Hello,

We build light belt conveyors for packing and transfer lines and need a drum motor: a drive pulley with its motor and gearing inside. A motor hung on the side of the frame catches cartons and is hard to wash around. We would take about 10,000 a year.

The drum goes between two brackets 418 mm apart inside. Each has an open slot for the trade's usual drum motor end: 35 mm round, 21 mm across flats, 20 mm long. Nothing may stand more than 45 mm beyond the inner face of either bracket, cable outlet included. The belt path allows a drum diameter of 90 mm at most. The belt is 360 mm wide and plain, with no guide strip, so the drum must keep it central.

We need a belt speed of 0.65 to 0.85 m/s and 90 N of continuous pull, in either direction. Tensioning the belt can load the drum with 2,000 N. Supply is 400 V, 50 Hz, three-phase. The motor must let our cabinet cut the power before it burns out. Please leave at least 7 m of cable, with no joint outside the drum.

The lines run two shifts at 5 to 35 °C, and we expect 20,000 hours. They are hosed down with mild detergent, so we ask for IP66 and outside surfaces that neither rust nor flake. Our people will grease a fitting after washing, but they will not change oil. One fitter lifts the drum into place, so keep it under 8 kg without cable.

We are aiming at a price of about 160 euros.

We understand that you have machining, presswork, welding, winding and assembly in house, and the usual outside foundries, forges, moulders, extruders, sinterers, rubber shops, platers and bearing and electrical suppliers.

Regards,
Conveyor purchasing

# The design

**What the belt asks of the drum**

A pull of 90 N at 0.75 m/s is 67.5 W at the belt. A cage motor giving 85 W at 2,800 rpm leaves room for gear and seal losses. Its torque is 85 / 293 rad/s = 0.29 N·m. With a drum of 81.5 mm, 0.75 m/s means about 175 rpm, so the reduction is 16:1.

The belt's 2,000 N puts 1,000 N on each drum bearing. The brackets hold the ends 33 mm outside the bearings' middles, so the fixed parts inside carry 1,000 × 33 = 33 N·m of bending from end to end. A jammed belt draws the motor's starting torque, estimated at 2.24 times rated: 9.4 N·m at the drum.

**One fixed beam inside a turning shell**

The shafts, stator and cable stand still while the shell and its end housings turn. The fixed parts must therefore form one stiff beam between the brackets, and the gear must not cut it.

A single planetary stage of 16:1 with a 12-tooth sun needs a 180-tooth ring. At module 0.8 that is 144 mm across, against the 90 mm allowed. A four-pole motor near 1,400 rpm would need only 8:1, but twice the torque, so roughly twice the iron and copper. The price aim favours a two-pole motor and a second stage of moulded wheels.

The first stage has a 12-tooth sun, three 24-tooth planets and a fixed 60-tooth ring, giving 6:1 at the carrier. In the second, an 18-tooth sun drives a 48-tooth ring through planets on fixed pins, giving 48/18. A turning carrier here would separate the gear-end shaft from the motor. With fixed pins, three posts pass between the planets and carry the beam through.

**Teeth that can be moulded**

Cut steel wheels would be stronger, but the price aim points to moulding. The planets are acetal, both rings PA6 and the carrier PA6-GF30. The rotor pinion is case-hardened steel and the second sun C45.

The output ring's 4.2 N·m at 30 mm radius is 140 N. Two 8 mm planets on each of three pins share it, 23 N each. Root stress is estimated at 9.7 MPa against about 12.5 MPa allowed in hot oil. One row alone would double it and fail.

The output ring's slots fit over six ribs in the end housing, so drum torque needs no further coupling piece.

**A motor that leaves room for its bolts**

The stator is 74 mm across and 70 mm long, 1 mm clear of the shell all round. Three M4 through bolts on a 31 mm radius clamp it between two die-cast shields and pull the gear housing on. The bending adds about 33,000 / (1.5 × 31) = 710 N to the worst rod, so they must be tightened well above that, to a preload still to be set. The winding heads are pressed to three flutes that stay 2.5 mm clear of the rods.

Each slot holds 370 conductors of 0.315 mm wire. At 0.32 A that is 4.1 A/mm². A thermal switch on the winding head opens at 130 °C and drops the contactor in the cabinet.

**Getting a cable through a loaded shaft**

The cable enters through one fixed shaft. A straight outlet loses: 25 mm remains beyond the cap's end, and a 7.2 mm cable bent at three diameters takes 25.2 mm before any gland is counted. An elbow gland stands 17 mm beyond the cap.

PVC cores should not lie in oil, and oil must not creep along the strands. The six cores run uncut through an 8 mm bore into an open trough in the shaft, where they are crimped to PTFE leads and potted in epoxy.

The shaft is C45. At the relief behind the bearing, 16.39 mm across with the 8 mm bore, 33 N·m over a section modulus of 408 mm³ gives 81 MPa. At the trough the worst direction gives about 79 MPa. Both are far below yield, at least 305 MPa for normalised C45, and the shaft does not turn under the load.

**Wash-down outside, oil inside**

The shell is stainless tube. Its bore stays as drawn except at the end seats, and the outside is turned to 81.5 mm over the middle third and tapered to 80 mm at the ends, so a plain belt runs to the middle.

Solid stainless end housings would resist the detergent, but at this price they are die-cast aluminium, each under a drawn stainless jacket glued on. The jackets also cover the oil plugs, since the oil stays in for life. The bracket ends are separate investment-cast stainless caps, so the steel shafts lie wholly under cover.

Each end has a bought oil seal inside and a moulded lip seal outside, pressing on the back of the cap's flange. A grease nipple feeds the room between them, and fresh grease leaves past the outer lip.

**Processes at 10,000 a year**

Die casting suits the housings, shields, gear housing and pin plate. It asks for draft, even walls and stock on the seats, which are machined afterwards. Stator and rotor sheets are stamped and interlocked, and the aluminium cage is cast into the rotor. Tie rods are cold-headed. Shafts are turned and milled, with the journals hardened at the seals and ground.

Bearings, oil seals, O-rings, pins, screws, the bronze bush, gland, nipples and thermal switch are bought in standard sizes.

**Closing a drum that cannot be seen into**

1. Wind and varnish the stator; build the rotor.
2. Pin the cable shaft into the rear shield. Stack the motor, first gear stage and gear housing, and fit the tie rods.
3. Add the second planets and the pin plate with its shaft. Tighten the rods with both shafts' flats held in one jig.
4. Fit the cable-end housing, cap and gland. Crimp the joints and pot them.
5. Press on the shell. Slide the output ring over the planets by hand and pick a shim for 0.3 mm end play.
6. Press in the second housing. The ring's flared slots lead it onto the ribs, because the press fit bites too early to feel them.
7. Fill with oil, plug, glue on the jacket, fit the closed cap, grease and test.

**Check against the request**

- Diameter: met, 81.5 mm of 90.
- Brackets: met for the ends, 35 × 21 × 20 mm. The length is open: 418 mm over the flanges leaves no play in a 418 mm gap, so the flanges must be thinned by the length tolerance, still to be set.
- Overhang: met, 37 mm at the gland and 20 mm at the other end, of 45.
- Belt: met for width, with a 402 mm shell. Tracking is to be tested.
- Speed: met unloaded, 0.80 m/s at the crown near 3,000 rpm against 0.85. Under load, 0.73 m/s at the shell's ends against 0.65 rests on 2,800 rpm; the slip must be worked out with a rotor-aluminium cage.
- Pull: not shown yet. 0.29 × 16, less about a tenth, is 4.2 N·m, or 103 N against 90, if the motor gives 85 W with that cage, which needs calculating. Motor torque and heating up to 35 °C are to be tested.
- Both directions: met, by swapping two phases.
- Belt load of 2,000 N: met in the shafts, at 81 MPa, or 93 MPa at the 2,300 N entered in the program. The cast and bolted joints are to be tested.
- 20,000 hours: met for the drum bearings. A 6203 rated near 9.5 kN gives about 80,000 h at 1,000 N. The rotor bearings, seals and plastic gears are to be tested.
- Supply: met, star-connected for 400 V, 50 Hz.
- Burn-out protection: switch fitted; its response is to be tested.
- Cable: met, about 8.5 m against 7, with its joints inside the drum.
- IP66: to be tested.
- Outside surfaces: met in unpainted stainless, except for a 0.2 mm slit between each jacket and the shell. Adhesive must fill it to cover the aluminium, which is to be tested.
- Greasing: met, with a nipple at each end, to be mounted towards the slot's mouth.
- Oil: filled for life; how it lasts, and starting at 5 °C, are to be tested.
- Mass: met, about 6 kg of 8 without cable.
- Price: not costed; parts and labour must be totalled against the 160 euros. Moulded gears, the small two-pole motor and jacketed castings serve it.

Weak spots remain. A jam puts over 20 MPa on the second planets' roots, above their continuous limit; their short-time strength in hot oil must be worked out, and the faces widened if it falls short. The closed drum has no breather, so the seals see an estimated 0.2 bar when warm; if their makers allow less, it needs one. The cage is entered in the program as A380, which conducts less than half as well as rotor aluminium. Speed, pull and heating rest on it, so it must be changed to rotor aluminium before release; its slip and heat still need watching. A damaged cable means a return to the works, because it is potted in; the buyer has yet to be asked about this.

design.py (build123d, millimetres) builds the pieces and their assembly, and ends with product, the parts list, where each made piece names the folder of its shop programs. Its other words: bodies: what moves as one, the first standing still; joins: how the copies of a body hold; joints: a tree, each at 0 in the pose drawn; couples: gears, screws, belts and cables; order: each copy with the way it comes from, and how far; show: about six seconds of the product at work; stands: false if it is held, hung or bolted down; mounted: what a wall, door or bench holds; beside: lies by the product; planet: wheels on a carrier; part_of: the larger machine; in_place: wound, tied or threaded where it sits; carries: the load of its use; yearly: how many are made in a year; spec: the ratings, loads, sizes and flows of such a product; harnesses: wires and cables with their ends, holds and runs, cut to length; fills: oil, gas, sand, potting or vacuum in a vessel, not drawn; tolerances: datums, sizes and fits that matter, by piece. Part 1 of 2:

FILE: design.py
"""Conveyor drum motor: 85 W three-phase cage motor and a 16:1 planetary gear in a crowned stainless shell."""
from math import acos, cos, degrees, pi, radians, sin, tan

from build123d import *


# Every piece is built about z. In the product z runs along +y, from the gear end to the cable end.
# Drum
CROWN_D, END_D, WIDTH, RIM = 81.5, 80, 412, 5
SHELL_L = WIDTH - 2 * RIM
SHELL_BORE, SHELL_SEAT, SHELL_SEAT_L, SHELL_FIT = 76, 77, 22, 0.08
JACKET_T, JACKET_R, JACKET_H, JACKET_HOLE = 0.61, 2.5, 4.8, 47.5
HOUSING_L, HOUSING_DISC, RECESS_L, RECESS_D, HOUSING_RIM_D = 26, 4.5, 6, 50, 78.6  # depths from the drum's face
RIBS, RIB_T, RIB_TOP = 6, 2.4, 22
O_RING, GROOVE_D, GROOVE_W, GROOVE_Z = (74, 1.5), 74.5, 2, 7.5  # between housing and shell, squeezed 17%
LIP_PRESS, LIP_SEAL_FIT, LIP_SEAL_NIP = 0.7, 0.6, 0.3  # against the cap's flange, the recess and the jacket
PLUG_R, PLUG_ANGLE, PLUG_BOSS, PLUG_SEAT_D, PLUG_SEAT, PLUG_RING = 31.5, 30, 12, 11, 5.2, (6.2, 10, 1)  # M6 plugs; filled for life
MAIN_BEARING, OIL_SEAL = (17, 40, 12), (17, 35, 7)  # ISO 15 6203 and DIN 3760: bore, outside, width
MAIN_FIT = 0.03  # P7, with C3 play: the outer rings turn under the belt's load, and stay tight in the warm housing
# Caps: the trade's standard face for drum motor brackets, 35 x 21 x 20
CAP_D, CAP_FLATS, CAP_L, CAP_EDGE, CAP_TILT = 35, 21, 20, 0.8, 25
FLANGE_D, FLANGE_TOP_D, FLANGE_H, FLANGE_SUNK = 45, 36, 3, 1.5
CAP_END = FLANGE_H + CAP_L
SET_SCREW_Z, PAD_X, PAD_ANGLE, NIPPLE_BACK = 7.5, 12.5, 20, 6.5
CAP_BORE, CAP_BORE_END, CAP_CORE_D, GREASE_W, GREASE_DEPTH, NIPPLE_TAP = 15, 17, 10, 3, 1.5, 7  # the bore's floor seats on the shaft's end
# Fixed shafts
JOURNAL_D, SHAFT_END_D, SHAFT_D, SEAT_D, SEAT_PLAY, SEAT_L = 16.99, 14.97, 22, 20, 0.03, 24  # g6 journals: the inner rings stand still, and slide
JOURNAL_L, LEAD_IN, COLLAR, CABLE_BORE, PILOT_D, PILOT_L = 21.5, 2.5, 2, 8, 7.97, 21
SHIM, END_PLAY = 0.5, 0.3  # the shim is picked to leave the drum this play
FLAT_X, FLAT_L, HUB_D, CROSS_PIN_D, CROSS_PIN_IN = 6.5, 10, 30, 5, 9
RELIEF_W, RELIEF_DEPTH = 2, 0.3
TROUGH_W, TROUGH_L, TROUGH_FLOOR, TROUGH_Y, POTTING_TOP, POTTING_PLUG = 12, 60, -4.5, 140, 8.5, 10  # for the cable's six joints
JOINTS_Y = TROUGH_Y - 10  # the cores reach well out of the trough to be crimped
# Motor
STATOR_D, STATOR_SEAT, STATOR_SEAT_L, STATOR_BORE, STACK_L, AIR_GAP = 74, 70, 4, 36, 70, 0.3
SLOTS, SLOT_MOUTH, SLOT_TOP, SLOT_FLOOR, SLOT_R, TOOTH_W = 12, 2.2, 19, 27, 1.5, 3.3
LINER_T, LINER_OUT, WEDGE_T, WEDGE_R, WEDGE_LAP = 0.25, 3, 0.35, 0.8, 3
HEAD_IN, HEAD_OUT, HEAD_TOP, HEAD_FLUTE, TURNS_A_SLOT, WIRE_D, AMPS = 20.2, 28.4, 24, 4.5, 370, 0.315, 0.32
BARS, BAR_D, BAR_R, BAR_FOOT_D, BAR_FOOT_R, SKEW, END_RING = 17, 3.6, 15.1, 2.4, 12.3, 21, 5
ROTOR_SHAFT_D, ROTOR_FIT, ROTOR_SEAT_D, NECK_D = 15, 0.025, 12.01, 7.8
ROTOR_BEARING, ROTOR_BEARING_Z, WAVE_GAP = (12, 28, 8), 16, 1  # ISO 15 6001; depths from the stack's face
SHIELD_D, SHIELD_L, SHIELD_FLOOR, SHIELD_LIP, SHIELD_BAND, SHIELD_EYE = 74, 33, 5, 3.5, 8, 23
SPIGOT_PLAY, OIL_HOLE_D, OIL_HOLE_Z = 0.04, 10, 16
TIE_R, TIE_D, TIE_L, TIE_THREAD_L, TIE_HEAD, TIE_KEY = 31, 4, 150, 20, (7, 3.5), 3  # through bolts, M4
LEAD_R, LEAD_ANGLE, LEAD_HOLE_D, EARTH_R, EARTH_ANGLE, EARTH_BOSS = 24.3, 18, 9, 24, 100, 5
# Gear, each wheel as module, teeth, profile shift and the backlash taken off it in modules
SUN_1, PLANET_1, RING_1 = (0.8, 12, 0.2, 0), (0.8, 24, -0.2, 0.2), (0.8, 60, -0.2, 0)
SUN_2, PLANET_2, RING_2 = (1.25, 18, 0, 0.16), (1.25, 15, 0, 0), (1.25, 48, 0, 0.16)
FACE, PRESSURE_ANGLE = 8, 25  # each of the second stage's pins carries two planets
ORBIT_1, ORBIT_2 = (sun[0] * (sun[1] + planet[1]) / 2 for sun, planet in ((SUN_1, PLANET_1), (SUN_2, PLANET_2)))
PIN_D, PIN_1_L, PIN_2_L, PIN_1_FIT, PIN_2_FIT, PIN_2_PLAY = 5, 14, 28, 0.04, 0.03, 0.1
PLANET_PLAY, PLANET_HUB, PLANET_RIM, PLANET_WEB, GATE_WELL = 0.2, 8.5, 12.5, 2, (3, 2, 0.5)
THRUST, FLOAT = 0.5, 0.25  # collars and bush stand proud of the teeth, and clear of what they run against
PLANET_2_L = FACE + 2 * THRUST
CARRIER_D, CARRIER_T, CARRIER_BOSS, PIN_1_Z, SOCKET, BUSH = 42, 4, 7.5, 1, 3, (8, 12, 20)
RING_1_D, KEY_W, RING_2_D, RING_2_SLOT, RING_2_FLARE, RING_2_FLANGE, RING_PLAY = 55, 6, 71, 8.5, 3, 3, 0.2
BOX_D, BOX_L, BOX_FLOOR, BOX_EYE, BOX_SPIGOT, BOX_SEAT, BOX_OIL_D = 71, 24, 5, 30.5, 2.5, 10.5, 6
POST_D, POST_R, POST_H, PLATE_D, PLATE_T = 12, 21.5, 2 * (PLANET_2_L + FLOAT), 56, 6
# Stations along the drum, from its middle
FACE_Y = WIDTH / 2
GEAR_SHAFT_Y = -FACE_Y + HOUSING_L + SHIM
PLATE_Y = GEAR_SHAFT_Y + COLLAR + SEAT_L
BOX_Y = PLATE_Y + POST_H
PLANET_1_Y = BOX_Y + BOX_L - BOX_SPIGOT - FLOAT - FACE
SUN_Y, CARRIER_Y = PLATE_Y + FLOAT + THRUST, PLANET_1_Y - CARRIER_BOSS
SUN_L = CARRIER_Y - SUN_Y
RING_2_Y = PLATE_Y + POST_H / 2  # the middle of its teeth and flange
RING_2_L = FACE + RING_2_Y + FACE_Y - RIB_TOP - FLOAT + RING_2_SLOT
RING_SEAT_L = SHELL_L / 2 + RING_2_Y + RING_2_FLANGE / 2 + FLOAT
FRONT_Y = BOX_Y + BOX_L + SHIELD_L
MOTOR_Y, REAR_Y = FRONT_Y + STACK_L / 2, FRONT_Y + STACK_L
REAR_HUB_END = SHIELD_L + SEAT_L - 2
CABLE_SHAFT_Y = REAR_Y + REAR_HUB_END - SEAT_L
CABLE_SHAFT_L = FACE_Y + CAP_BORE_END - CABLE_SHAFT_Y
PINION_TIP = MOTOR_Y - PLANET_1_Y + FLOAT
THIRDS = (0, 120, 240)  # planets and keys
BETWEEN = (60, 180, 300)  # posts and tie rods
# Cable, coiled in even turns
CABLE_D, CORE_R, TURNS, FIRST_TURN, BUNDLE_R = 7.2, 1.8, 12, 60, 17.8
TIE_T, TIE_W, TIE_SHARES = 1.1, 3.6, (0, 0.37, 0.57)
ELBOW_ANGLE, ELBOW_R, ELBOW_H, ELBOW_REACH, GLAND_THREAD_L = -108 - CAP_TILT, 7, 10, 27, 5.5
LEAD_OUT = [(-58, 236, 33), (-110, 219, 39), (-158, 186, 43), (-194, 146, 43), (-220, 104, 40)]
COIL = [(-246, 55), (-246, 0), (-220, -48), (-178, -66), (-142, -36), (-118, 15), (-99, 85), (-93, 148), (-117, 194), (-157, 204), (-200, 194), (-233, 167), (-245, 115)]

BASE = (Align.CENTER, Align.CENTER, Align.MIN)
TOP = (Align.CENTER, Align.CENTER, Align.MAX)


def section(*points):
    """Half section to revolve about z, from (radius, z) corners; a third number is the corner's radius."""
    with BuildSketch(Plane.XZ) as half:
        Polygon(*[p[:2] for p in points], align=None)
        for r, z, corner in (p for p in points if len(p) == 3):
            fillet(half.vertices().sort_by_distance((r, z))[0], corner)
    return half.sketch


def teeth(wheel, inner=False):
    """Involute outline with a tooth on +x; for an inner wheel, the outline of its hole."""
    module, count, shift, thin = wheel
    alpha, pitch = radians(PRESSURE_ANGLE), module * (count / 2 + shift)
    base = module * count / 2 * cos(alpha)
    low, high = pitch - module * (0.7 if inner else 1), pitch + module
    root, tip = (low, high + module / 4) if inner else (low - module / 4, high)

    def flank(r, side):
        roll = acos(base / max(r, base))
        half = (pi / 2 + 2 * shift * tan(alpha) + (thin if inner else -thin)) / count + tan(alpha) - alpha - tan(roll) + roll
        return Vector(r, 0).rotate(Axis.Z, side * degrees(half))

    with BuildSketch() as outline:
        with BuildLine():
            for k in range(count):
                turn = lambda p, more=0: p.rotate(Axis.Z, 360 * (k + more) / count)
                for side in (-1, 1):
                    Spline([turn(flank(low + (high - low) * i / 6, side)) for i in range(7)])
                ThreePointArc(turn(flank(high, -1)), turn(Vector(tip, 0)), turn(flank(high, 1)))
                ThreePointArc(turn(flank(low, 1)), turn(Vector(root, 0), 0.5), turn(flank(low, -1), 1))
        make_face()
    return outline.sketch


def round_about(radius, angles, z=0):
    return [Rot(0, 0, angle) * Pos(radius, 0, z) for angle in angles]


# ---- Drum
def shell_half(seat_length):
    """From the straight middle third down the taper, round the end, and in along the O-ring's lead-in and the seat."""
    end, seat = SHELL_L / 2, SHELL_L / 2 - seat_length
    return [(CROWN_D / 2, SHELL_L / 6), (END_D / 2, end - 0.3), (END_D / 2 - 0.3, end), (SHELL_SEAT / 2 + 0.5, end),
            (SHELL_SEAT / 2, end - 1.9), (SHELL_SEAT / 2, seat), (SHELL_BORE / 2, seat)]


# At the gear end the seat also backs the output ring, and its step keeps the ring on the housing's ribs
SHELL_ENDS = shell_half(SHELL_SEAT_L), [(r, -z) for r, z in shell_half(RING_SEAT_L)]


def make_shell():
    with BuildPart() as shell:
        revolve(section(*SHELL_ENDS[0], *SHELL_ENDS[1][::-1]), Axis.Z)
    return shell.part


RIM_R, SKIRT_R, HUB_R, SEAL_R = HOUSING_RIM_D / 2, (SHELL_SEAT + SHELL_FIT) / 2, (MAIN_BEARING[1] - MAIN_FIT) / 2, OIL_SEAL[1] / 2
BEARING_STEP = HOUSING_L - MAIN_BEARING[2]
HOUSING_RIM = [(RIM_R - 1.2, JACKET_T), (RIM_R, JACKET_T + 1.2), (RIM_R, RIM)]
HOUSING_SKIRT = [(SKIRT_R, RIM), (SKIRT_R, HOUSING_L - 2), (SKIRT_R - 0.5, HOUSING_L)]
HOUSING_BORE = [(HUB_R + 0.5, HOUSING_L), (HUB_R, HOUSING_L - 0.5), (HUB_R, BEARING_STEP), (SEAL_R, BEARING_STEP), (SEAL_R, RECESS_L + 1)]
HOUSING_RECESS = [(SEAL_R + 0.4, RECESS_L), (RECESS_D / 2, RECESS_L), (RECESS_D / 2, JACKET_T)]
PLUG, = round_about(PLUG_R, [PLUG_ANGLE], PLUG_SEAT)


def make_end_housing(machined=True):
    """Disc, skirt and hub, with ribs that take the output ring's slots; z = 0 is the drum's face."""
    skirt, hub = SKIRT_R, HUB_R
    with BuildPart() as housing:
        revolve(section(*HOUSING_RIM, *HOUSING_SKIRT, (skirt - 2.6, HOUSING_L), (skirt - 3.3, HOUSING_DISC, 1.5), (hub + 9.5, HOUSING_DISC, 2),
                        (hub + 3.9, RECESS_L + 5, 2), (hub + 3.3, HOUSING_L), *HOUSING_BORE, *HOUSING_RECESS), Axis.Z)
        with BuildSketch(Plane.YZ.offset(hub + 5.5)) as rib:
            Polygon((-RIB_T / 2 - 0.6, HOUSING_DISC - 1), (RIB_T / 2 + 0.6, HOUSING_DISC - 1), (RIB_T / 2, RIB_TOP), (-RIB_T / 2, RIB_TOP), align=None)
        outer = extrude(amount=skirt - hub - 7, mode=Mode.PRIVATE)
        inner = split(extrude(rib.sketch, -3.5, mode=Mode.PRIVATE), Plane.XY.offset(RECESS_L + 1), mode=Mode.PRIVATE)
        with PolarLocations(0, RIBS):
            add([outer, inner])
        with Locations(round_about(PLUG_R, [PLUG_ANGLE], HOUSING_DISC - 1)):
            Cone(6.9, 6.4, PLUG_BOSS - HOUSING_DISC + 1, align=BASE)
        Cylinder(RECESS_D / 2, RECESS_L, align=BASE, mode=Mode.SUBTRACT)
        if machined:
            with Locations(PLUG):
                Cylinder(3, 2 * PLUG_BOSS, mode=Mode.SUBTRACT)
                Cylinder(PLUG_SEAT_D / 2, PLUG_SEAT, align=TOP, mode=Mode.SUBTRACT)
            with BuildSketch(Plane.XY.offset(GROOVE_Z)):
                Circle(RIM_R)
                Circle(GROOVE_D / 2, mode=Mode.SUBTRACT)
            extrude(amount=GROOVE_W, mode=Mode.SUBTRACT)
    return housing.part


def make_jacket():
    r, hole = END_D / 2, JACKET_HOLE / 2
    with BuildPart() as jacket:
        revolve(section((hole, 0), (r, 0, JACKET_R), (r, JACKET_H), (r - JACKET_T, JACKET_H),
                        (r - JACKET_T, JACKET_T, JACKET_R - JACKET_T), (hole, JACKET_T)), Axis.Z)
    return jacket.part


def make_lip_seal():
    """Drawn unloaded: the jacket nips it in the housing's recess, and the back of the cap's flange bends its lip."""
    out, wall, top, lip = (RECESS_D + LIP_SEAL_FIT) / 2, 1.6, JACKET_T - LIP_SEAL_NIP, FLANGE_SUNK - LIP_PRESS
    back = RECESS_L - 1.3
    with BuildPart() as seal:
        revolve(section((out - wall, top), (out, top), (out, RECESS_L), (SEAL_R - 0.5, RECESS_L), (SEAL_R - 0.5, back - 0.2),
                        (SEAL_R + 2.5, lip), (SEAL_R + 3.4, lip), (SEAL_R + 0.8, back, 0.5), (out - wall, back, 0.5)), Axis.Z)
    return seal.part


# ---- Caps and fixed shafts
PAD = Pos(-PAD_X, 0, CAP_END) * Rot(0, PAD_ANGLE - 90, 0)
NIPPLE = PAD * Pos(-NIPPLE_BACK, 0, 0)


def make_shaft_cap(machined=True):
    """z = 0 is the drum's face; the set screw is on +x, the nipple's pad on -x."""
    with BuildPart() as cap:
        with BuildSketch(Plane.XY.offset(FLANGE_H)):
            Circle(CAP_D / 2)
            Rectangle(2 * CAP_D, CAP_FLATS, mode=Mode.INTERSECT)
        extrude(amount=CAP_L)
        with Locations(PAD):
            Box(2 * CAP_D, CAP_D, CAP_L, align=BASE, mode=Mode.SUBTRACT)
        fillet(cap.edges().filter_by(lambda e: e.bounding_box().max.Z > FLANGE_H + 1), CAP_EDGE)
        revolve(section((0, -FLANGE_SUNK), (FLANGE_D / 2, -FLANGE_SUNK), (FLANGE_D / 2, 0), (FLANGE_TOP_D / 2, FLANGE_H), (0, FLANGE_H)), Axis.Z)
        with BuildSketch(Plane.XY.offset(-FLANGE_SUNK)):  # grease groove from the nipple to the seals
            with Locations((1 - CAP_BORE / 2, 0)):
                SlotOverall(2 * GREASE_DEPTH + 2, GREASE_W)
        extrude(amount=FLANGE_SUNK + CAP_BORE_END - 1, mode=Mode.SUBTRACT)
        for d, end in ((CAP_CORE_D, CAP_BORE_END + 1.5), (CAP_BORE, CAP_BORE_END) if machined else (CAP_BORE - 1, CAP_BORE_END - 0.5)):
            with Locations((0, 0, end)):
                Cylinder(d / 2, CAP_END, align=TOP, mode=Mode.SUBTRACT)
        if machined:
            with Locations(Pos(0, 0, SET_SCREW_Z) * Rot(0, 90, 0)):
                Cylinder(4, CAP_D, align=BASE, mode=Mode.SUBTRACT)
            with Locations(NIPPLE):
                Cylinder(3, NIPPLE_TAP, align=TOP, mode=Mode.SUBTRACT)
                Cylinder(2.5, NIPPLE_TAP + 1.5, align=TOP, mode=Mode.SUBTRACT)
    return cap.part


def make_cable_cap():
    """The gland's thread is M12 x 1.5, EN 60423; its O-ring seals on the cap's end, so the shaft stays dry."""
    with BuildPart() as cap:
        add(make_shaft_cap())
        Cylinder(6, CAP_END, align=BASE, mode=Mode.SUBTRACT)
    return cap.part


def journal(length):
    """Outline from the bearing's shoulder outward: relief, bearing seat and seal track, lead-in, and an end that the seal's lip clears."""
    r, end = JOURNAL_D / 2, SHAFT_END_D / 2
    return [(SHAFT_D / 2, -0.5), (SHAFT_D / 2 - 0.5, 0), (r - RELIEF_DEPTH, 0), (r - RELIEF_DEPTH, RELIEF_W), (r, RELIEF_W),
            (r, JOURNAL_L), (end, JOURNAL_L + LEAD_IN), (end, length - 0.4), (end - 0.4, length)]


def hub_seat():
    """Outline from the shoulder along the seat, which turns in its hub until the cross pin finds both holes."""
    r = (SEAT_D - SEAT_PLAY) / 2
    return [(SHAFT_D / 2, 0), (r - RELIEF_DEPTH, 0), (r - RELIEF_DEPTH, RELIEF_W), (r, RELIEF_W), (r, SEAT_L - 1.5), (r - 0.5, SEAT_L)]


GEAR_JOURNAL_L, CABLE_JOURNAL_L = (gap + HOUSING_L + CAP_BORE_END for gap in (SHIM, END_PLAY))
CABLE_SHOULDER = CABLE_SHAFT_L - CABLE_JOURNAL_L
FLAT_IN = CAP_BORE_END - SET_SCREW_Z
PILOT_ROOT = COLLAR + SEAT_L
PILOT_END = PILOT_ROOT + PILOT_L
TROUGH_Z = TROUGH_Y - CABLE_SHAFT_Y
TROUGH_END = TROUGH_Z + TROUGH_L / 2


def make_gear_shaft():
    """z = 0 is the bearing's shoulder; the second sun's bush runs on the pilot and against the seat's end."""
    r, relief = PILOT_D / 2, PILOT_D / 2 - RELIEF_DEPTH
    with BuildPart() as shaft:
        revolve(section((0, -GEAR_JOURNAL_L), *[(r, -z) for r, z in journal(GEAR_JOURNAL_L)[::-1]], *[(r, COLLAR + z) for r, z in hub_seat()],
                        (relief, PILOT_ROOT), (relief, PILOT_ROOT + RELIEF_W), (r, PILOT_ROOT + RELIEF_W),
                        (r, PILOT_END - 0.5), (r - 0.5, PILOT_END), (0, PILOT_END)), Axis.Z)
        with Locations((FLAT_X, 0, FLAT_IN - GEAR_JOURNAL_L)):
            Box(SHAFT_D, SHAFT_D, FLAT_L, align=(Align.MIN, Align.CENTER, Align.CENTER), mode=Mode.SUBTRACT)
        with Locations(Pos(0, 0, COLLAR + CROSS_PIN_IN) * Rot(0, 90, 0)):
            Cylinder(CROSS_PIN_D / 2, HUB_D, mode=Mode.SUBTRACT)
    return shaft.part


def trough(top):
    with BuildPart() as room:
        with BuildSketch(Plane.YZ.offset(TROUGH_FLOOR)):
            with Locations((0, TROUGH_Z)):
                SlotOverall(TROUGH_L, TROUGH_W, rotation=90)
        extrude(amount=top - TROUGH_FLOOR)
    return room.part


def make_cable_shaft():
    """z = 0 is the end in the rear shield; the cable's bore ends in the trough."""
    bore, floor = CABLE_BORE / 2, TROUGH_END - TROUGH_W / 2
    with BuildPart() as shaft:
        revolve(section((0, 0), *[(r, SEAT_L - z) for r, z in hub_seat()[::-1]], *[(r, CABLE_SHOULDER + z) for r, z in journal(CABLE_JOURNAL_L)],
                        (bore + 0.5, CABLE_SHAFT_L), (bore, CABLE_SHAFT_L - 0.5), (bore, floor), (0, floor)), Axis.Z)
        with Locations((FLAT_X, 0, CABLE_SHAFT_L - FLAT_IN)):
            Box(SHAFT_D, SHAFT_D, FLAT_L, align=(Align.MIN, Align.CENTER, Align.CENTER), mode=Mode.SUBTRACT)
        with Locations(Pos(0, 0, SEAT_L - CROSS_PIN_IN) * Rot(0, 90, 0)):
            Cylinder(CROSS_PIN_D / 2, HUB_D, mode=Mode.SUBTRACT)
        add(trough(SHAFT_D), mode=Mode.SUBTRACT)
    return shaft.part


def make_potting():
    """Stiff resin round the cable's joints, which shuts the bore and the strands against the oil."""
    with BuildPart() as potting:
        add(trough(POTTING_TOP))
        with Locations((0, 0, TROUGH_Z)):
            Cylinder(CABLE_BORE / 2, TROUGH_L / 2 + POTTING_PLUG, align=BASE)
    return potting.part


# ---- Motor; z = 0 is the middle of the stacks
SLOT_ANGLES = [360 * (k + 0.5) / SLOTS for k in range(SLOTS)]


def slot_side(x, inset=0.0):
    return x * tan(pi / SLOTS) - (TOOTH_W / 2 + inset) / cos(pi / SLOTS)


def slot(top, inset=0.0):
    """A slot on +x between parallel teeth, from x = top to its floor."""
    floor = SLOT_FLOOR - inset
    with BuildSketch() as outline:
        Polygon(*[(x, side * slot_side(x, inset)) for x, side in ((top, -1), (floor, -1), (floor, 1), (top, 1))], align=None)
        fillet(outline.vertices().group_by(Axis.X)[-1], SLOT_R - inset)
    return outline.sketch


def make_stator_stack(stock=0.0):
    """The full diameter leaves iron enough beside the tie rods; the end sheets are smaller, for the shields."""
    with BuildPart() as stack:
        Cylinder(STATOR_D / 2, STACK_L - 2 * STATOR_SEAT_L)
        Cylinder(STATOR_SEAT / 2 + stock, STACK_L)
        with BuildSketch():
            Circle(STATOR_BORE / 2 - stock)
            with Locations(round_about(0, SLOT_ANGLES)):
                add(slot(SLOT_TOP))
            with Locations(round_about(STATOR_BORE / 2, SLOT_ANGLES)):
                Rectangle(4, SLOT_MOUTH)
            with Locations(round_about(TIE_R, BETWEEN)):
                Circle(2.25)
        extrude(amount=STACK_L / 2, both=True, mode=Mode.SUBTRACT)
    return stack.part


def make_slot_liner():
    with BuildPart() as liner:
        with BuildSketch():
            add(slot(SLOT_TOP))
            add(slot(SLOT_TOP - 1, LINER_T), mode=Mode.SUBTRACT)
        extrude(amount=STACK_L / 2 + LINER_OUT, both=True)
    return liner.part


def slot_neck(inset=0.0):
    """The lined slot's narrow end, from the tooth tips as far as the wedge's legs reach."""
    top, legs = SLOT_TOP + inset, SLOT_TOP + WEDGE_LAP
    with BuildSketch() as outline:
        Polygon(*[(x, side * slot_side(x, LINER_T + inset)) for x, side in ((top, -1), (legs, -1), (legs, 1), (top, 1))], align=None)
        fillet(outline.vertices().group_by(Axis.X)[0], WEDGE_R - inset)
    return outline.sketch


def make_slot_wedge():
    """A channel under the tooth tips, whose legs lap the liner's from the inside."""
    with BuildPart() as wedge:
        with BuildSketch():
            add(slot_neck())
            add(slot_neck(WEDGE_T), mode=Mode.SUBTRACT)
        extrude(amount=STACK_L / 2 + LINER_OUT, both=True)
    return wedge.part


def make_winding():
    """The heads are pressed to three flutes, which keep them 2.5 from the tie rods."""
    # Phase papers lie between the coils in both heads
    foot, top = STACK_L / 2 + LINER_OUT, STACK_L / 2 + HEAD_TOP
    with BuildPart() as winding:
        revolve(section((HEAD_IN, foot), (HEAD_OUT, foot, 1), (HEAD_OUT, top, 2.5), (HEAD_IN, top, 2.5)), Axis.Z)
        with Locations(round_about(TIE_R, BETWEEN)):
            Cylinder(HEAD_FLUTE, top, align=BASE, mode=Mode.SUBTRACT)
        mirror(about=Plane.XY)
        with BuildSketch():
            with Locations(round_about(0, SLOT_ANGLES)):
                add(slot(SLOT_TOP + WEDGE_LAP, LINER_T))
                add(slot_neck(WEDGE_T))
        extrude(amount=foot, both=True)
    return winding.part


def skewed_bars():
    """Drop-shaped, between parallel teeth."""
    lean = (BAR_D - BAR_FOOT_D) / 2 / (BAR_R - BAR_FOOT_R)
    head, foot = ([(r - d / 2 * lean, side * d / 2 * (1 - lean ** 2) ** 0.5) for side in (1, -1)] for r, d in ((BAR_R, BAR_D), (BAR_FOOT_R, BAR_FOOT_D)))
    with BuildSketch(Plane.XY.offset(-STACK_L / 2)) as end:
        with BuildLine():
            ThreePointArc(head[0], (BAR_R + BAR_D / 2, 0), head[1])
            ThreePointArc(foot[0], (BAR_FOOT_R - BAR_FOOT_D / 2, 0), foot[1])
            for side in zip(head, foot):
                Line(*side)
        make_face()
    bar = Solid.extrude_linear_with_rotation(end.sketch.face(), (0, 0, 0), (0, 0, STACK_L), SKEW)
    return [Rot(0, 0, 360 * k / BARS) * bar for k in range(BARS)]


def make_rotor_stack(stock=0.0):
    with BuildPart() as stack:
        Cylinder(STATOR_BORE / 2 - AIR_GAP + stock, STACK_L)
        Cylinder(ROTOR_SHAFT_D / 2 - stock, STACK_L, mode=Mode.SUBTRACT)
        add(skewed_bars(), mode=Mode.SUBTRACT)
    return stack.part


def end_rings():
    foot, out = STACK_L / 2, BAR_R + BAR_D / 2 + 0.4
    with BuildPart() as rings:
        revolve(section((9.5, foot), (out, foot), (out - 0.4, foot + END_RING, 1), (9.9, foot + END_RING, 1)), Axis.Z)
        mirror(about=Plane.XY)
    return rings.part


def make_rotor_cage():
    with BuildPart() as cage:
        add(end_rings())
        add(skewed_bars())
    return cage.part


ROTOR_SHOULDER = STACK_L / 2 + ROTOR_BEARING_Z
ROTOR_END = ROTOR_SHOULDER + ROTOR_BEARING[2]
PINION_L = FACE + 2 * FLOAT


def rotor_seat():
    r = ROTOR_SEAT_D / 2
    return [((ROTOR_SHAFT_D + ROTOR_FIT) / 2, ROTOR_SHOULDER - 1), (ROTOR_SHAFT_D / 2 - 0.2, ROTOR_SHOULDER), (r - 0.2, ROTOR_SHOULDER),
            (r - 0.2, ROTOR_SHOULDER + RELIEF_W), (r, ROTOR_SHOULDER + RELIEF_W), (r, ROTOR_END - 0.5), (r - 0.5, ROTOR_END)]


def make_rotor_shaft():
    """The first sun is cut on its front end; the neck lets the hob run out."""
    with BuildPart() as shaft:
        revolve(section((0, ROTOR_END), *rotor_seat()[::-1], *[(r, -z) for r, z in rotor_seat()],
                        (NECK_D / 2, -ROTOR_END, 1), (NECK_D / 2, -PINION_TIP), (0, -PINION_TIP)), Axis.Z)
        with BuildSketch(Plane.XY.offset(-PINION_TIP)):
            add(teeth(SUN_1))
        extrude(amount=PINION_L)
    return shaft.part


# Both outer rings slide in their shields; the wave washer behind the rear one holds the front one to its shoulder
FRONT_SEAT = (ROTOR_BEARING[1] / 2 + 0.01, ROTOR_BEARING_Z + ROTOR_BEARING[2])  # radius and depth
REAR_SEAT = (FRONT_SEAT[0], FRONT_SEAT[1] + WAVE_GAP)
BOX_SPIGOT_R, SHIELD_TOP = (RING_1_D - SPIGOT_PLAY) / 2, SHIELD_L + BOX_SPIGOT
TIE_HOLES = round_about(TIE_R, BETWEEN, SHIELD_L)
OIL_HOLES = [place * Rot(0, 90, 0) for place in round_about(SHIELD_D / 2, THIRDS, OIL_HOLE_Z)]
LEAD_HOLES = round_about(LEAD_R, [-LEAD_ANGLE, LEAD_ANGLE], SHIELD_L)


def shield_cup(seat, seat_end, middle, drilled):
    """z = 0 lies on the stack; middle is the outline from the floor's outside to the bearing's shoulder."""
    r, spigot, floor = SHIELD_D / 2, (STATOR_SEAT + SPIGOT_PLAY) / 2, SHIELD_L - SHIELD_FLOOR
    with BuildPart() as cup:
        revolve(section((spigot, 0), (spigot, -SHIELD_LIP), (r, -SHIELD_LIP), (r, SHIELD_BAND), (r - 0.5, SHIELD_L, 1.5), *middle,
                        (SHIELD_EYE / 2, seat_end), (seat, seat_end), (seat, ROTOR_BEARING_Z - 0.5), (seat + 0.5, ROTOR_BEARING_Z - 1),
                        (seat + 3, ROTOR_BEARING_Z - 1), (seat + 3.5, floor, 1.5), (TIE_R + 2.3, floor, 1), (spigot - 1, 0)), Axis.Z)
        if drilled:
            with Locations(TIE_HOLES):
                Cylinder(2.25, 4 * SHIELD_FLOOR, mode=Mode.SUBTRACT)
            with Locations(OIL_HOLES):
                Cylinder(OIL_HOLE_D / 2, 12, mode=Mode.SUBTRACT)
    return cup.part


def make_front_shield(drilled=True):
    spigot, top = BOX_SPIGOT_R, SHIELD_TOP
    return shield_cup(*FRONT_SEAT, [(spigot, SHIELD_L), (spigot, top - 0.5), (spigot - 0.5, top), (SHIELD_EYE / 2, top)], drilled)


def make_rear_shield(drilled=True):
    floor = SHIELD_L - SHIELD_FLOOR
    hub = [(HUB_D / 2 + 0.5, SHIELD_L, 2), (HUB_D / 2, REAR_HUB_END), (SEAT_D / 2, REAR_HUB_END), (SEAT_D / 2, floor), (SHIELD_EYE / 2, floor)]
    with BuildPart() as shield:
        add(shield_cup(*REAR_SEAT, hub, drilled))
        with Locations(round_about(EARTH_R, [EARTH_ANGLE], SHIELD_L)):
            Cone(4.8, 4.5, EARTH_BOSS, align=BASE)
            if drilled:
                Cylinder(2, 2 * EARTH_BOSS + 4, mode=Mode.SUBTRACT)
        if drilled:
            with Locations(LEAD_HOLES):
                Cylinder(LEAD_HOLE_D / 2, 3 * SHIELD_FLOOR, mode=Mode.SUBTRACT)
            with Locations(Pos(0, 0, REAR_HUB_END - CROSS_PIN_IN) * Rot(0, 90, 0)):
                Cylinder(CROSS_PIN_D / 2, 2 * HUB_D, mode=Mode.SUBTRACT)
    return shield.part


def tie_rod_outline(thread_d=TIE_D):
    r, head, end = TIE_D / 2, TIE_HEAD[0] / 2, TIE_THREAD_L - TIE_L
    step = [(thread_d / 2, end), (r, end + 0.6)] if thread_d < TIE_D else []
    return [(0, -TIE_L), (thread_d / 2 - 0.3, -TIE_L), (thread_d / 2, 0.5 - TIE_L), *step, (r, -0.2), (r + 0.2, 0), (head - 0.2, 0), (head, 0.2),
            (head, TIE_HEAD[1] - 0.4), (head - 0.4, TIE_HEAD[1]), (0, TIE_HEAD[1])]


def make_tie_rod():
    """z = 0 is under the head."""
    with BuildPart() as rod:
        revolve(section(*tie_rod_outline()), Axis.Z)
        with BuildSketch(Plane.XY.offset(TIE_HEAD[1])):
            RegularPolygon(TIE_KEY / 2, 6, major_radius=False)
        extrude(amount=-TIE_D / 2, mode=Mode.SUBTRACT)
    return rod.part


# ---- Gear
def make_first_planet():
    """Cored from both faces, to a web in the middle; three wells across the hub's end keep the gates under the running face."""
    hub, rim, deep = PLANET_HUB / 2, PLANET_RIM / 2, (FACE - PLANET_WEB) / 2
    with BuildPart() as gear:
        extrude(teeth(PLANET_1), FACE)
        Cylinder((PIN_D + PLANET_PLAY) / 2, FACE, align=BASE, mode=Mode.SUBTRACT)
        for face, floor in ((0, deep), (FACE, FACE - deep)):
            revolve(section((hub, face), (rim, face), (rim - 0.15, floor, 0.5), (hub + 0.15, floor, 0.5)), Axis.Z, mode=Mode.SUBTRACT)
        with Locations(round_about(hub - 1, THIRDS, FACE)):
            Box(*GATE_WELL, align=TOP, mode=Mode.SUBTRACT)
    return gear.part


def make_second_planet():
    bore, top = (PIN_D + PLANET_PLAY) / 2, FACE + THRUST
    with BuildPart() as gear:
        extrude(teeth(PLANET_2), FACE)
        with Locations((0, 0, FACE / 2)):
            Cylinder(PLANET_HUB / 2, PLANET_2_L)
        revolve(section((0, -THRUST), (bore + 0.2, -THRUST), (bore, 0), (bore, FACE), (bore + 0.2, top), (0, top)), Axis.Z, mode=Mode.SUBTRACT)
    return gear.part


def make_fixed_ring():
    with BuildPart() as ring:
        with BuildSketch():
            Circle((RING_1_D - RING_PLAY) / 2)
            with Locations(round_about(RING_1_D / 2 + 0.5, THIRDS)):
                RectangleRounded(4, KEY_W - RING_PLAY, 0.5)
        extrude(amount=FACE - RING_PLAY, taper=0.5)
        extrude(Rot(0, 0, 180 / RING_1[1]) * teeth(RING_1, inner=True), FACE, mode=Mode.SUBTRACT)
    return ring.part


def make_planet_carrier():
    """z = 0 is the floor of the socket that grips the second sun's teeth."""
    socket = SUN_2[0] * (SUN_2[1] / 2 + 1)
    with BuildPart() as carrier:
        revolve(section((7, -SOCKET), (socket + 2, -SOCKET), (socket + 2.1, 0), (CARRIER_D / 2, 0), (CARRIER_D / 2 - 0.05, CARRIER_T),
                        (7.1, CARRIER_T), (7, 0)), Axis.Z)
        extrude(teeth((*SUN_2[:2], -0.02, SUN_2[3] + 0.02)), -SOCKET, mode=Mode.SUBTRACT)
        with Locations(round_about(ORBIT_1, THIRDS, CARRIER_T)):
            Cone(PIN_D, PIN_D - 0.1, CARRIER_BOSS - CARRIER_T, align=BASE)
        with Locations(round_about(ORBIT_1, THIRDS, PIN_1_Z)):
            Cylinder((PIN_D - PIN_1_FIT) / 2, CARRIER_BOSS, align=BASE, mode=Mode.SUBTRACT)
    return carrier.part


def make_second_sun():
    with BuildPart() as sun:
        extrude(teeth(SUN_2), SUN_L)
        Cylinder(BUSH[1] / 2 - 0.01, SUN_L, align=BASE, mode=Mode.SUBTRACT)
    return sun.part


def make_output_ring():
    """z = 0 is the toothed end; the flange lies in the shell's seat, and the slots at the other end take the end housing's ribs."""
    r, flange, bore, draft = RING_2_D / 2, (SHELL_SEAT - RING_PLAY) / 2, RING_2[0] * (RING_2[1] / 2 + 1.5), 0.45
    low, high = FACE - RING_2_FLANGE / 2, FACE + RING_2_FLANGE / 2
    with BuildPart() as ring:
        revolve(section((0, 0), (r - 0.1, 0), (r, low, 0.8), (flange, low), (flange, high), (r, high, 0.8), (r - draft, RING_2_L),
                        (bore + draft, RING_2_L), (bore, 2 * FACE), (0, 2 * FACE)), Axis.Z)
        extrude(teeth(RING_2, inner=True), 2 * FACE, mode=Mode.SUBTRACT)
        split(bisect_by=Plane.YZ.offset(flange - 0.6), keep=Keep.BOTTOM)  # a flat for the gate
        with BuildSketch(Plane.YZ.offset(bore - 2)):
            half = RIB_T / 2 + RING_PLAY  # the flared mouths turn the ring onto the ribs as the housing is pressed home
            side = [(half, RING_2_L - RING_2_SLOT), (half + 0.17, RING_2_L - RING_2_FLARE), (half + 0.17 + RING_2_FLARE, RING_2_L)]
            Polygon(*side, *[(-y, z) for y, z in side[::-1]], align=None)
        notch = extrude(amount=8, mode=Mode.PRIVATE)
        with PolarLocations(0, RIBS):
            add(notch, mode=Mode.SUBTRACT)
    return ring.part


def make_gear_housing(stock=0.0):
    """z = 0 is the floor's front face, with the posts for the pin plate; the fixed ring is keyed in the mouth. With stock: as cast."""
    r, bore, seat, mouth = BOX_D / 2, RING_1_D / 2, BOX_L - BOX_SEAT, BOX_L + stock
    with BuildPart() as box:
        with Locations(round_about(TIE_R, BETWEEN, BOX_FLOOR)):
            Cone(4.2, 3.8, mouth - BOX_FLOOR, align=BASE)
        revolve(section((BOX_EYE / 2, 0), (r + 1.2 * stock, 0), (r + 0.9 * stock, BOX_FLOOR), (bore + 3.3, BOX_FLOOR, 0.8), (bore + 2.8, mouth), (bore - 0.8, mouth),
                        (bore - 1.5, BOX_FLOOR, 1), (BOX_EYE / 2 + 0.3, BOX_FLOOR)), Axis.Z)
        with BuildSketch(Plane.YZ.offset(bore - 3)):
            Polygon((-KEY_W / 2, seat), (KEY_W / 2, seat), (KEY_W / 2 + 0.4, BOX_L + 1), (-KEY_W / 2 - 0.4, BOX_L + 1), align=None)
        keyway = extrude(amount=8, mode=Mode.PRIVATE)
        with PolarLocations(0, len(THIRDS)):
            add(keyway, mode=Mode.SUBTRACT)
        with Locations(round_about(POST_R, BETWEEN)):
            Cone(POST_D / 2 - 0.4, POST_D / 2, POST_H + stock, align=TOP)
        with PolarLocations(POST_R, 6, 30):  # however it is mounted, one lets the oil in to the first stage
            Cone(BOX_OIL_D / 2 - 0.3, BOX_OIL_D / 2, BOX_FLOOR, align=BASE, mode=Mode.SUBTRACT)
        if not stock:
            with Locations((0, 0, seat)):
                Cylinder(bore, BOX_SEAT, align=BASE, mode=Mode.SUBTRACT)
            for radius, angles, d in ((POST_R, BETWEEN, 5), (TIE_R, BETWEEN, 4), (ORBIT_2, THIRDS, PIN_D + PIN_2_PLAY)):
                with Locations(round_about(radius, angles)):
                    Cylinder(d / 2, 2 * BOX_L, mode=Mode.SUBTRACT)
    return box.part


def make_pin_plate(drilled=True):
    """The second stage's fixed carrier; z = 0 is the face on the posts."""
    with BuildPart() as plate:
        revolve(section((SEAT_D / 2, 0), (PLATE_D / 2, 0), (PLATE_D / 2, -PLATE_T), (HUB_D / 2 + 0.4, -PLATE_T, 1),
                        (HUB_D / 2, -SEAT_L), (SEAT_D / 2, -SEAT_L)), Axis.Z)
        if drilled:
            with Locations(round_about(POST_R, BETWEEN)):
                Cylinder(2.75, 2 * PLATE_T, mode=Mode.SUBTRACT)
            with Locations(round_about(ORBIT_2, THIRDS)):
                Cylinder((PIN_D - PIN_2_FIT) / 2, 2 * PLATE_T, mode=Mode.SUBTRACT)
            with Locations(Pos(0, 0, CROSS_PIN_IN - SEAT_L) * Rot(0, 90, 0)):
                Cylinder(CROSS_PIN_D / 2, 2 * HUB_D, mode=Mode.SUBTRACT)
    return plate.part


# ---- Bought parts
def make_sleeve(bore, outside, width, edge=0.0):
    with BuildPart() as sleeve:
        Cylinder(outside / 2, width, align=BASE)
        if edge:
            chamfer(sleeve.edges().filter_by(GeomType.CIRCLE), edge)
        if bore:
            Cylinder(bore / 2, width, align=BASE, mode=Mode.SUBTRACT)
    return sleeve.part


def make_bearing(bore, outside, width):
    land, pitch, ball = bore + 0.32 * (outside - bore), (bore + outside) / 4, 0.15 * (outside - bore)
    with BuildPart() as inner:
        add(make_sleeve(bore, land, width))
        with Locations((0, 0, width / 2)):
            Torus(pitch, ball + 0.03, mode=Mode.SUBTRACT)
    with BuildPart() as outer:
        add(make_sleeve(land + 0.4, outside, width, 0.3))
        with Locations((0, 0, width / 2)):
            Torus(pitch, ball)
    return inner.part, outer.part


def make_oil_plug():
    """ISO 7380, M6 x 8."""
    with BuildPart() as plug:
        revolve(section((0, -8), (2.4, -8), (3, -7.4), (3, 0), (5.25, 0), (5.25, 0.9), (4, 2.3, 4), (2.2, 3.3), (0, 3.3)), Axis.Z)
        with BuildSketch(Plane.XY.offset(3.3)):
            RegularPolygon(2, 6, major_radius=False)
        extrude(amount=-2.1, mode=Mode.SUBTRACT)
    return plug.part


def make_screw(d, length, head_d=0.0, key=3):
    """ISO 4762 socket screw; without a head, ISO 4026 set screw."""
    top = d if head_d else 0
    with BuildPart() as screw:
        Cylinder(d / 2, length, align=TOP)
        chamfer(screw.edges().sort_by(Axis.Z)[0], 0.1 * d)
        if head_d:
            Cylinder(head_d / 2, d, align=BASE)
        with BuildSketch(Plane.XY.offset(top)):
            RegularPolygon(key / 2, 6, major_radius=False)
        extrude(amount=-d / 2, mode=Mode.SUBTRACT)
    return screw.part


def make_oil_seal():
    lip, out, width = OIL_SEAL[0] / 2 - 0.02, OIL_SEAL[1] / 2, OIL_SEAL[2]
    with BuildPart() as seal:
        revolve(section((lip + 1, 0), (out - 0.4, 0), (out, 1), (out, width), (out - 1.5, width), (out - 1.5, 1.5), (lip + 2.5, 1.5),
                        (lip + 2.5, width - 1), (lip + 0.7, width - 1), (lip, width - 2), (lip, width - 2.5), (lip + 1, 2)), Axis.Z)
    return seal.part


def make_grease_nipple():
    """DIN 71412 A, M6 x 1."""
    with BuildPart() as nipple:
        with BuildSketch():
            RegularPolygon(3.5, 6, major_radius=False)
        extrude(amount=3)
        revolve(section((1, -5.5), (2.4, -5.5), (3, -4.9), (3, 3), (2.2, 4.2, 1), (2.2, 5.2, 1), (3.5, 7.2, 1.8), (2, 10), (0.9, 10), (0.9, 9.5), (0, 9.5), (0, 3), (1, 3)), Axis.Z)
        Cylinder(1, 3, align=BASE, mode=Mode.SUBTRACT)
    return nipple.part


def make_cable_gland():
    """Elbow, M12 x 1.5; the cable leaves along +x."""
    bend, outlet = Axis((ELBOW_R, 0, ELBOW_H - ELBOW_R), (0, 1, 0)), Plane.YZ.shift_origin((0, 0, ELBOW_H))
    nut, dome = 9, 6
    with BuildPart() as gland:
        Cylinder(6, GLAND_THREAD_L, align=TOP)
        with BuildSketch():
            RegularPolygon(8.5, 6, major_radius=False, rotation=30)
        extrude(amount=ELBOW_H - ELBOW_R - 1)
        Cylinder(6, ELBOW_H - ELBOW_R, align=BASE)
        Cylinder(4, 14, mode=Mode.SUBTRACT)
        with BuildSketch(Plane.XY.offset(ELBOW_H - ELBOW_R)):
            Circle(6)
            Circle(4, mode=Mode.SUBTRACT)
        revolve(axis=bend, revolution_arc=90)
        with BuildSketch(outlet.offset(ELBOW_REACH - dome)):
            RegularPolygon(7, 6, major_radius=False)
        extrude(amount=-nut)
        with Locations(outlet.offset(ELBOW_REACH)):
            Cone(6.5, 4.2, dome, align=TOP)
        with Locations(outlet.offset(ELBOW_R)):
            Cylinder(6, ELBOW_REACH - ELBOW_R - dome - nut, align=BASE)
            Cylinder(4, 5, align=BASE, mode=Mode.SUBTRACT)
            Cylinder(CABLE_D / 2, ELBOW_REACH, align=BASE, mode=Mode.SUBTRACT)
    return gland.part


def make_cable_tie(tail):
    """The loop lies in the xy plane with its head on +x; tail lists the points of its loose end."""
    r, thick, wide = BUNDLE_R, TIE_T, TIE_W
    with BuildPart() as tie:
        with BuildSketch():
            Circle(r + thick)
            Circle(r, mode=Mode.SUBTRACT)
        extrude(amount=wide / 2, both=True)
        with BuildLine() as loose:
            Spline((r + 2, 0), *tail, tangents=[(1, 0), Vector(tail[-1]) - Vector(tail[-2])])
        with BuildSketch(Plane.YZ.offset(r + 2)):
            Rectangle(thick, wide)
        sweep(path=loose.line)
        with Locations((r + 2.5, 0)):
            Box(4.5, 6, 6)
    return tie.part


def make_thermal_switch():
    with BuildPart() as switch:
        Cylinder(4, 3.5, align=BASE)
        fillet(switch.edges().sort_by(Axis.Z)[-1], 0.8)
    return switch.part


# ---- Places
AXIS = Plane((0, 0, CROWN_D / 2), x_dir=(sin(radians(CAP_TILT)), 0, cos(radians(CAP_TILT))), z_dir=(0, 1, 0)).location
FLIP = Rot(180, 0, 0)


def at(y, radius=0.0, angle=0.0):
    return AXIS * Rot(0, 0, angle) * Pos(radius, 0, y)


def spot(place, *point):
    return [round(v, 2) for v in (place * Pos(*point or (0, 0, 0))).position]


def way(place, *direction):
    return [round(v, 4) for v in (place * Pos(*direction)).position - place.position]


ENDS = [at(-FACE_Y), at(FACE_Y) * FLIP]  # z points into the drum
CAPS = [end * FLIP for end in ENDS]
GLAND = at(FACE_Y + CAP_END, 0, ELBOW_ANGLE)
SHEATH_END = GLAND * Pos(ELBOW_R, 0, ELBOW_H)
EARTH = at(REAR_Y + SHIELD_L + EARTH_BOSS, EARTH_R, EARTH_ANGLE)
ROTOR_BEARINGS = [at(MOTOR_Y - ROTOR_END), at(MOTOR_Y + ROTOR_SHOULDER)]
FIRST_PLANETS = [at(PLANET_1_Y, ORBIT_1, angle) * Rot(0, 0, 180 + 180 / PLANET_1[1]) for angle in THIRDS]
SECOND_PLANETS = [at(SUN_Y + row, ORBIT_2, angle) * Rot(0, 0, 180 + 180 / PLANET_2[1]) for row in (0, PLANET_2_L) for angle in THIRDS]

LOOP = Spline([(x, y, BUNDLE_R + 1.2) for x, y in COIL], periodic=True)  # the middle of the coil's bundle


def across(share):
    """The bundle's section at a share of the loop: x points into the coil, y up."""
    tangent = LOOP % (share % 1)
    return Plane(LOOP @ (share % 1), x_dir=Vector(0, 0, 1).cross(tangent), z_dir=tangent).location


def coiled(turns):
    """The cable's middle after so many turns; past the last tie it steps over beside the turn before."""
    lane = int(turns) + max(0, turns % 1 - TIE_SHARES[-1]) / (1 - TIE_SHARES[-1])
    return spot(across(turns) * Rot(0, 0, FIRST_TURN + 360 * lane / TURNS), BUNDLE_R - CABLE_D / 2 + 0.3, 0, 0)


def span(start, end):
    """Free length and points of the cable between two ties."""
    points = [coiled(start + (end - start) * k / 6) for k in range(7)]
    return [round(Spline([tuple(p) for p in points]).length + 1), *points[1:-1]]


def on_axis(y, radius=0.0, angle=0.0):
    return spot(at(y, radius, angle))

if __name__ == "__main__":
    housing, jacket, oil_seal, lip_seal, nipple = make_end_housing(), make_jacket(), make_oil_seal(), make_lip_seal(), make_grease_nipple()
    liner, wedge, first_planet, second_planet = make_slot_liner(), make_slot_wedge(), make_first_planet(), make_second_planet()
    main_inner, main_outer = make_bearing(*MAIN_BEARING)
    rotor_inner, rotor_outer = make_bearing(*ROTOR_BEARING)
    set_screw, plate_screw, tie_rod = make_screw(8, 10, key=4), make_screw(5, 16, 8.5, 4), make_tie_rod()
    plug, plug_ring, o_ring = make_oil_plug(), make_sleeve(*PLUG_RING), Torus(sum(O_RING) / 2, O_RING[1] / 2)
    carrier_pin, planet_pin = make_sleeve(0, PIN_D, PIN_1_L, 0.5), make_sleeve(0, PIN_D, PIN_2_L, 0.5)
    cross_pin = make_sleeve(3, CROSS_PIN_D, HUB_D, 0.4)
    assembly = Compound(children=[
        at(0) * make_shell(),  # Shell-1
        *[end * housing for end in ENDS],  # End housing
        *[end * jacket for end in ENDS],  # Jacket
        *[end * PLUG * FLIP * plug_ring for end in ENDS],  # Plug ring
        *[end * PLUG * FLIP * Pos(0, 0, PLUG_RING[2]) * plug for end in ENDS],  # Oil plug
        *[end * Pos(0, 0, GROOVE_Z + GROOVE_W / 2) * o_ring for end in ENDS],  # O-ring
        *[end * lip_seal for end in ENDS],  # Lip seal
        *[end * Pos(0, 0, RECESS_L + 0.3) * oil_seal for end in ENDS],  # Oil seal
        *[end * Pos(0, 0, BEARING_STEP) * main_outer for end in ENDS],  # Main bearing outer
        *[end * Pos(0, 0, BEARING_STEP) * main_inner for end in ENDS],  # Main bearing inner
        ENDS[0] * Pos(0, 0, HOUSING_L) * make_sleeve(17.1, 24, SHIM),  # Shim-1
        CAPS[0] * make_shaft_cap(),  # Shaft cap-1
        CAPS[1] * make_cable_cap(),  # Cable cap-1
        *[cap * Pos(FLAT_X + 10, 0, SET_SCREW_Z) * Rot(0, 90, 0) * set_screw for cap in CAPS],  # Set screw
        *[cap * NIPPLE * nipple for cap in CAPS],  # Grease nipple
        GLAND * make_cable_gland(),  # Cable gland-1
        at(GEAR_SHAFT_Y) * make_gear_shaft(),  # Gear shaft-1
        at(CABLE_SHAFT_Y) * make_cable_shaft(),  # Cable shaft-1
        at(CABLE_SHAFT_Y) * make_potting(),  # Potting-1
        *[at(y, -HUB_D / 2) * Rot(0, 90, 0) * cross_pin for y in (PLATE_Y - SEAT_L + CROSS_PIN_IN, CABLE_SHAFT_Y + SEAT_L - CROSS_PIN_IN)],  # Cross pin
        at(MOTOR_Y) * make_stator_stack(),  # Stator stack-1
        *[at(MOTOR_Y, 0, angle) * liner for angle in SLOT_ANGLES],  # Slot liner
        *[at(MOTOR_Y, 0, angle) * wedge for angle in SLOT_ANGLES],  # Slot wedge
        at(MOTOR_Y) * make_winding(),  # Winding-1
        at(REAR_Y + HEAD_TOP, LEAD_R, LEAD_ANGLE) * make_thermal_switch(),  # Thermal switch-1
        at(MOTOR_Y) * make_rotor_stack(),  # Rotor stack-1
        at(MOTOR_Y) * make_rotor_cage(),  # Rotor cage-1
        at(MOTOR_Y) * make_rotor_shaft(),  # Rotor shaft-1
        *[place * rotor_inner for place in ROTOR_BEARINGS],  # Rotor bearing inner
        *[place * rotor_outer for place in ROTOR_BEARINGS],  # Rotor bearing outer
        at(MOTOR_Y + ROTOR_END) * make_sleeve(22, 27.5, WAVE_GAP),  # Wave washer-1
        at(FRONT_Y) * FLIP * make_front_shield(),  # Front shield-1
        at(REAR_Y) * make_rear_shield(),  # Rear shield-1
        *[at(REAR_Y + SHIELD_L, TIE_R, angle) * tie_rod for angle in BETWEEN],  # Tie rod
        EARTH * Pos(0, 0, 0.8) * make_sleeve(4.3, 8, 0.8),  # Earth washer-1
        EARTH * Pos(0, 0, 1.6) * make_screw(4, 10, 7),  # Earth screw-1
        at(BOX_Y) * make_gear_housing(),  # Gear housing-1
        at(BOX_Y + BOX_L - BOX_SEAT) * make_fixed_ring(),  # Fixed ring-1
        *[place * first_planet for place in FIRST_PLANETS],  # First planet
        at(CARRIER_Y) * make_planet_carrier(),  # Planet carrier-1
        *[at(CARRIER_Y + PIN_1_Z, ORBIT_1, angle) * carrier_pin for angle in THIRDS],  # Carrier pin
        at(SUN_Y) * make_second_sun(),  # Second sun-1
        at(SUN_Y - THRUST) * make_sleeve(*BUSH),  # Bush-1
        *[place * second_planet for place in SECOND_PLANETS],  # Second planet
        at(RING_2_Y + FACE) * FLIP * make_output_ring(),  # Output ring-1
        at(PLATE_Y) * make_pin_plate(),  # Pin plate-1
        *[at(PLATE_Y - PLATE_T, ORBIT_2, angle) * planet_pin for angle in THIRDS],  # Planet pin
        *[at(PLATE_Y - PLATE_T, POST_R, angle) * FLIP * plate_screw for angle in BETWEEN],  # Plate screw
        across(TIE_SHARES[0]) * Rot(0, 0, 15) * make_cable_tie([(32, -10), (51, -19), (74, -26)]),  # Left tie-1
        across(TIE_SHARES[1]) * Rot(0, 0, -20) * make_cable_tie([(37, 8), (36, 32), (24, 63)]),  # Right tie-1
        across(TIE_SHARES[2]) * Rot(0, 0, 64) * make_cable_tie([(58, 4), (93, 12)]),  # Rear tie-1
    ])


def copies(name, count):
    return [f"{name}-{k + 1}" for k in range(count)]


def made(name, material, finish, **more):
    return {name: {"folder": name.lower().replace(" ", "_"), "material": material, "finish": finish, **more}}


def thread(male, d, pitch, start, end):
    return {"male": male, "d": d, "pitch": pitch, "from": start, "to": end}


def put(*names, side=1, travel=40, **more):
    """A step along the drum: side 1 comes from the cable end, -1 from the gear end."""
    return {"put": list(names), "from": [0, side, 0], "travel": travel, **more}


def hinge(name, on, place):
    return {"name": name, "type": "hinge", "on": on, "moves": name, "at": spot(place), "axis": [0, 1, 0]}


def end_group(k, inward, *last):
    return {"group": f"end {k}", "steps": [
        {"put": [f"End housing-{k}"]}, put(f"O-ring-{k}", side=inward), put(f"Oil seal-{k}", side=-inward), put(f"Lip seal-{k}", side=-inward),
        put(f"Main bearing outer-{k}", f"Main bearing inner-{k}", side=inward), *last]}


def close(k, side):
    return [put(f"{name}-{k}", side=side) for name in ("Plug ring", "Oil plug", "Jacket")]


def fit_cap(k, name, side):
    return [put(name, side=side), {"put": [f"Set screw-{k}"], "from": way(AXIS, 1, 0, 0), "travel": 30},
            {"put": [f"Grease nipple-{k}"], "from": way(CAPS[k - 1] * NIPPLE, 0, 0, 1), "travel": 15}]


RATIO_1 = SUN_1[1] / (SUN_1[1] + RING_1[1])
RATIO = RING_2[1] / SUN_2[1] / RATIO_1
FIRST, SECOND = copies("First planet", 3), copies("Second planet", 6)

TIES = ["Left tie-1", "Right tie-1", "Rear tie-1"]
TIED = [turn + share for turn in range(TURNS) for share in TIE_SHARES] + [TURNS - 0.3]
HEAD_Y, SHIELD_Y = REAR_Y + HEAD_TOP, REAR_Y + SHIELD_L
LEADS = [("U", "motor.1", "black", AMPS), ("V", "motor.2", "brown", AMPS), ("W", "motor.3", "grey", AMPS),
         ("TH1", "switch.1", "white", 0.1), ("TH2", "switch.2", "white", 0.1), ("PE", "earth.1", "green-yellow", 0)]
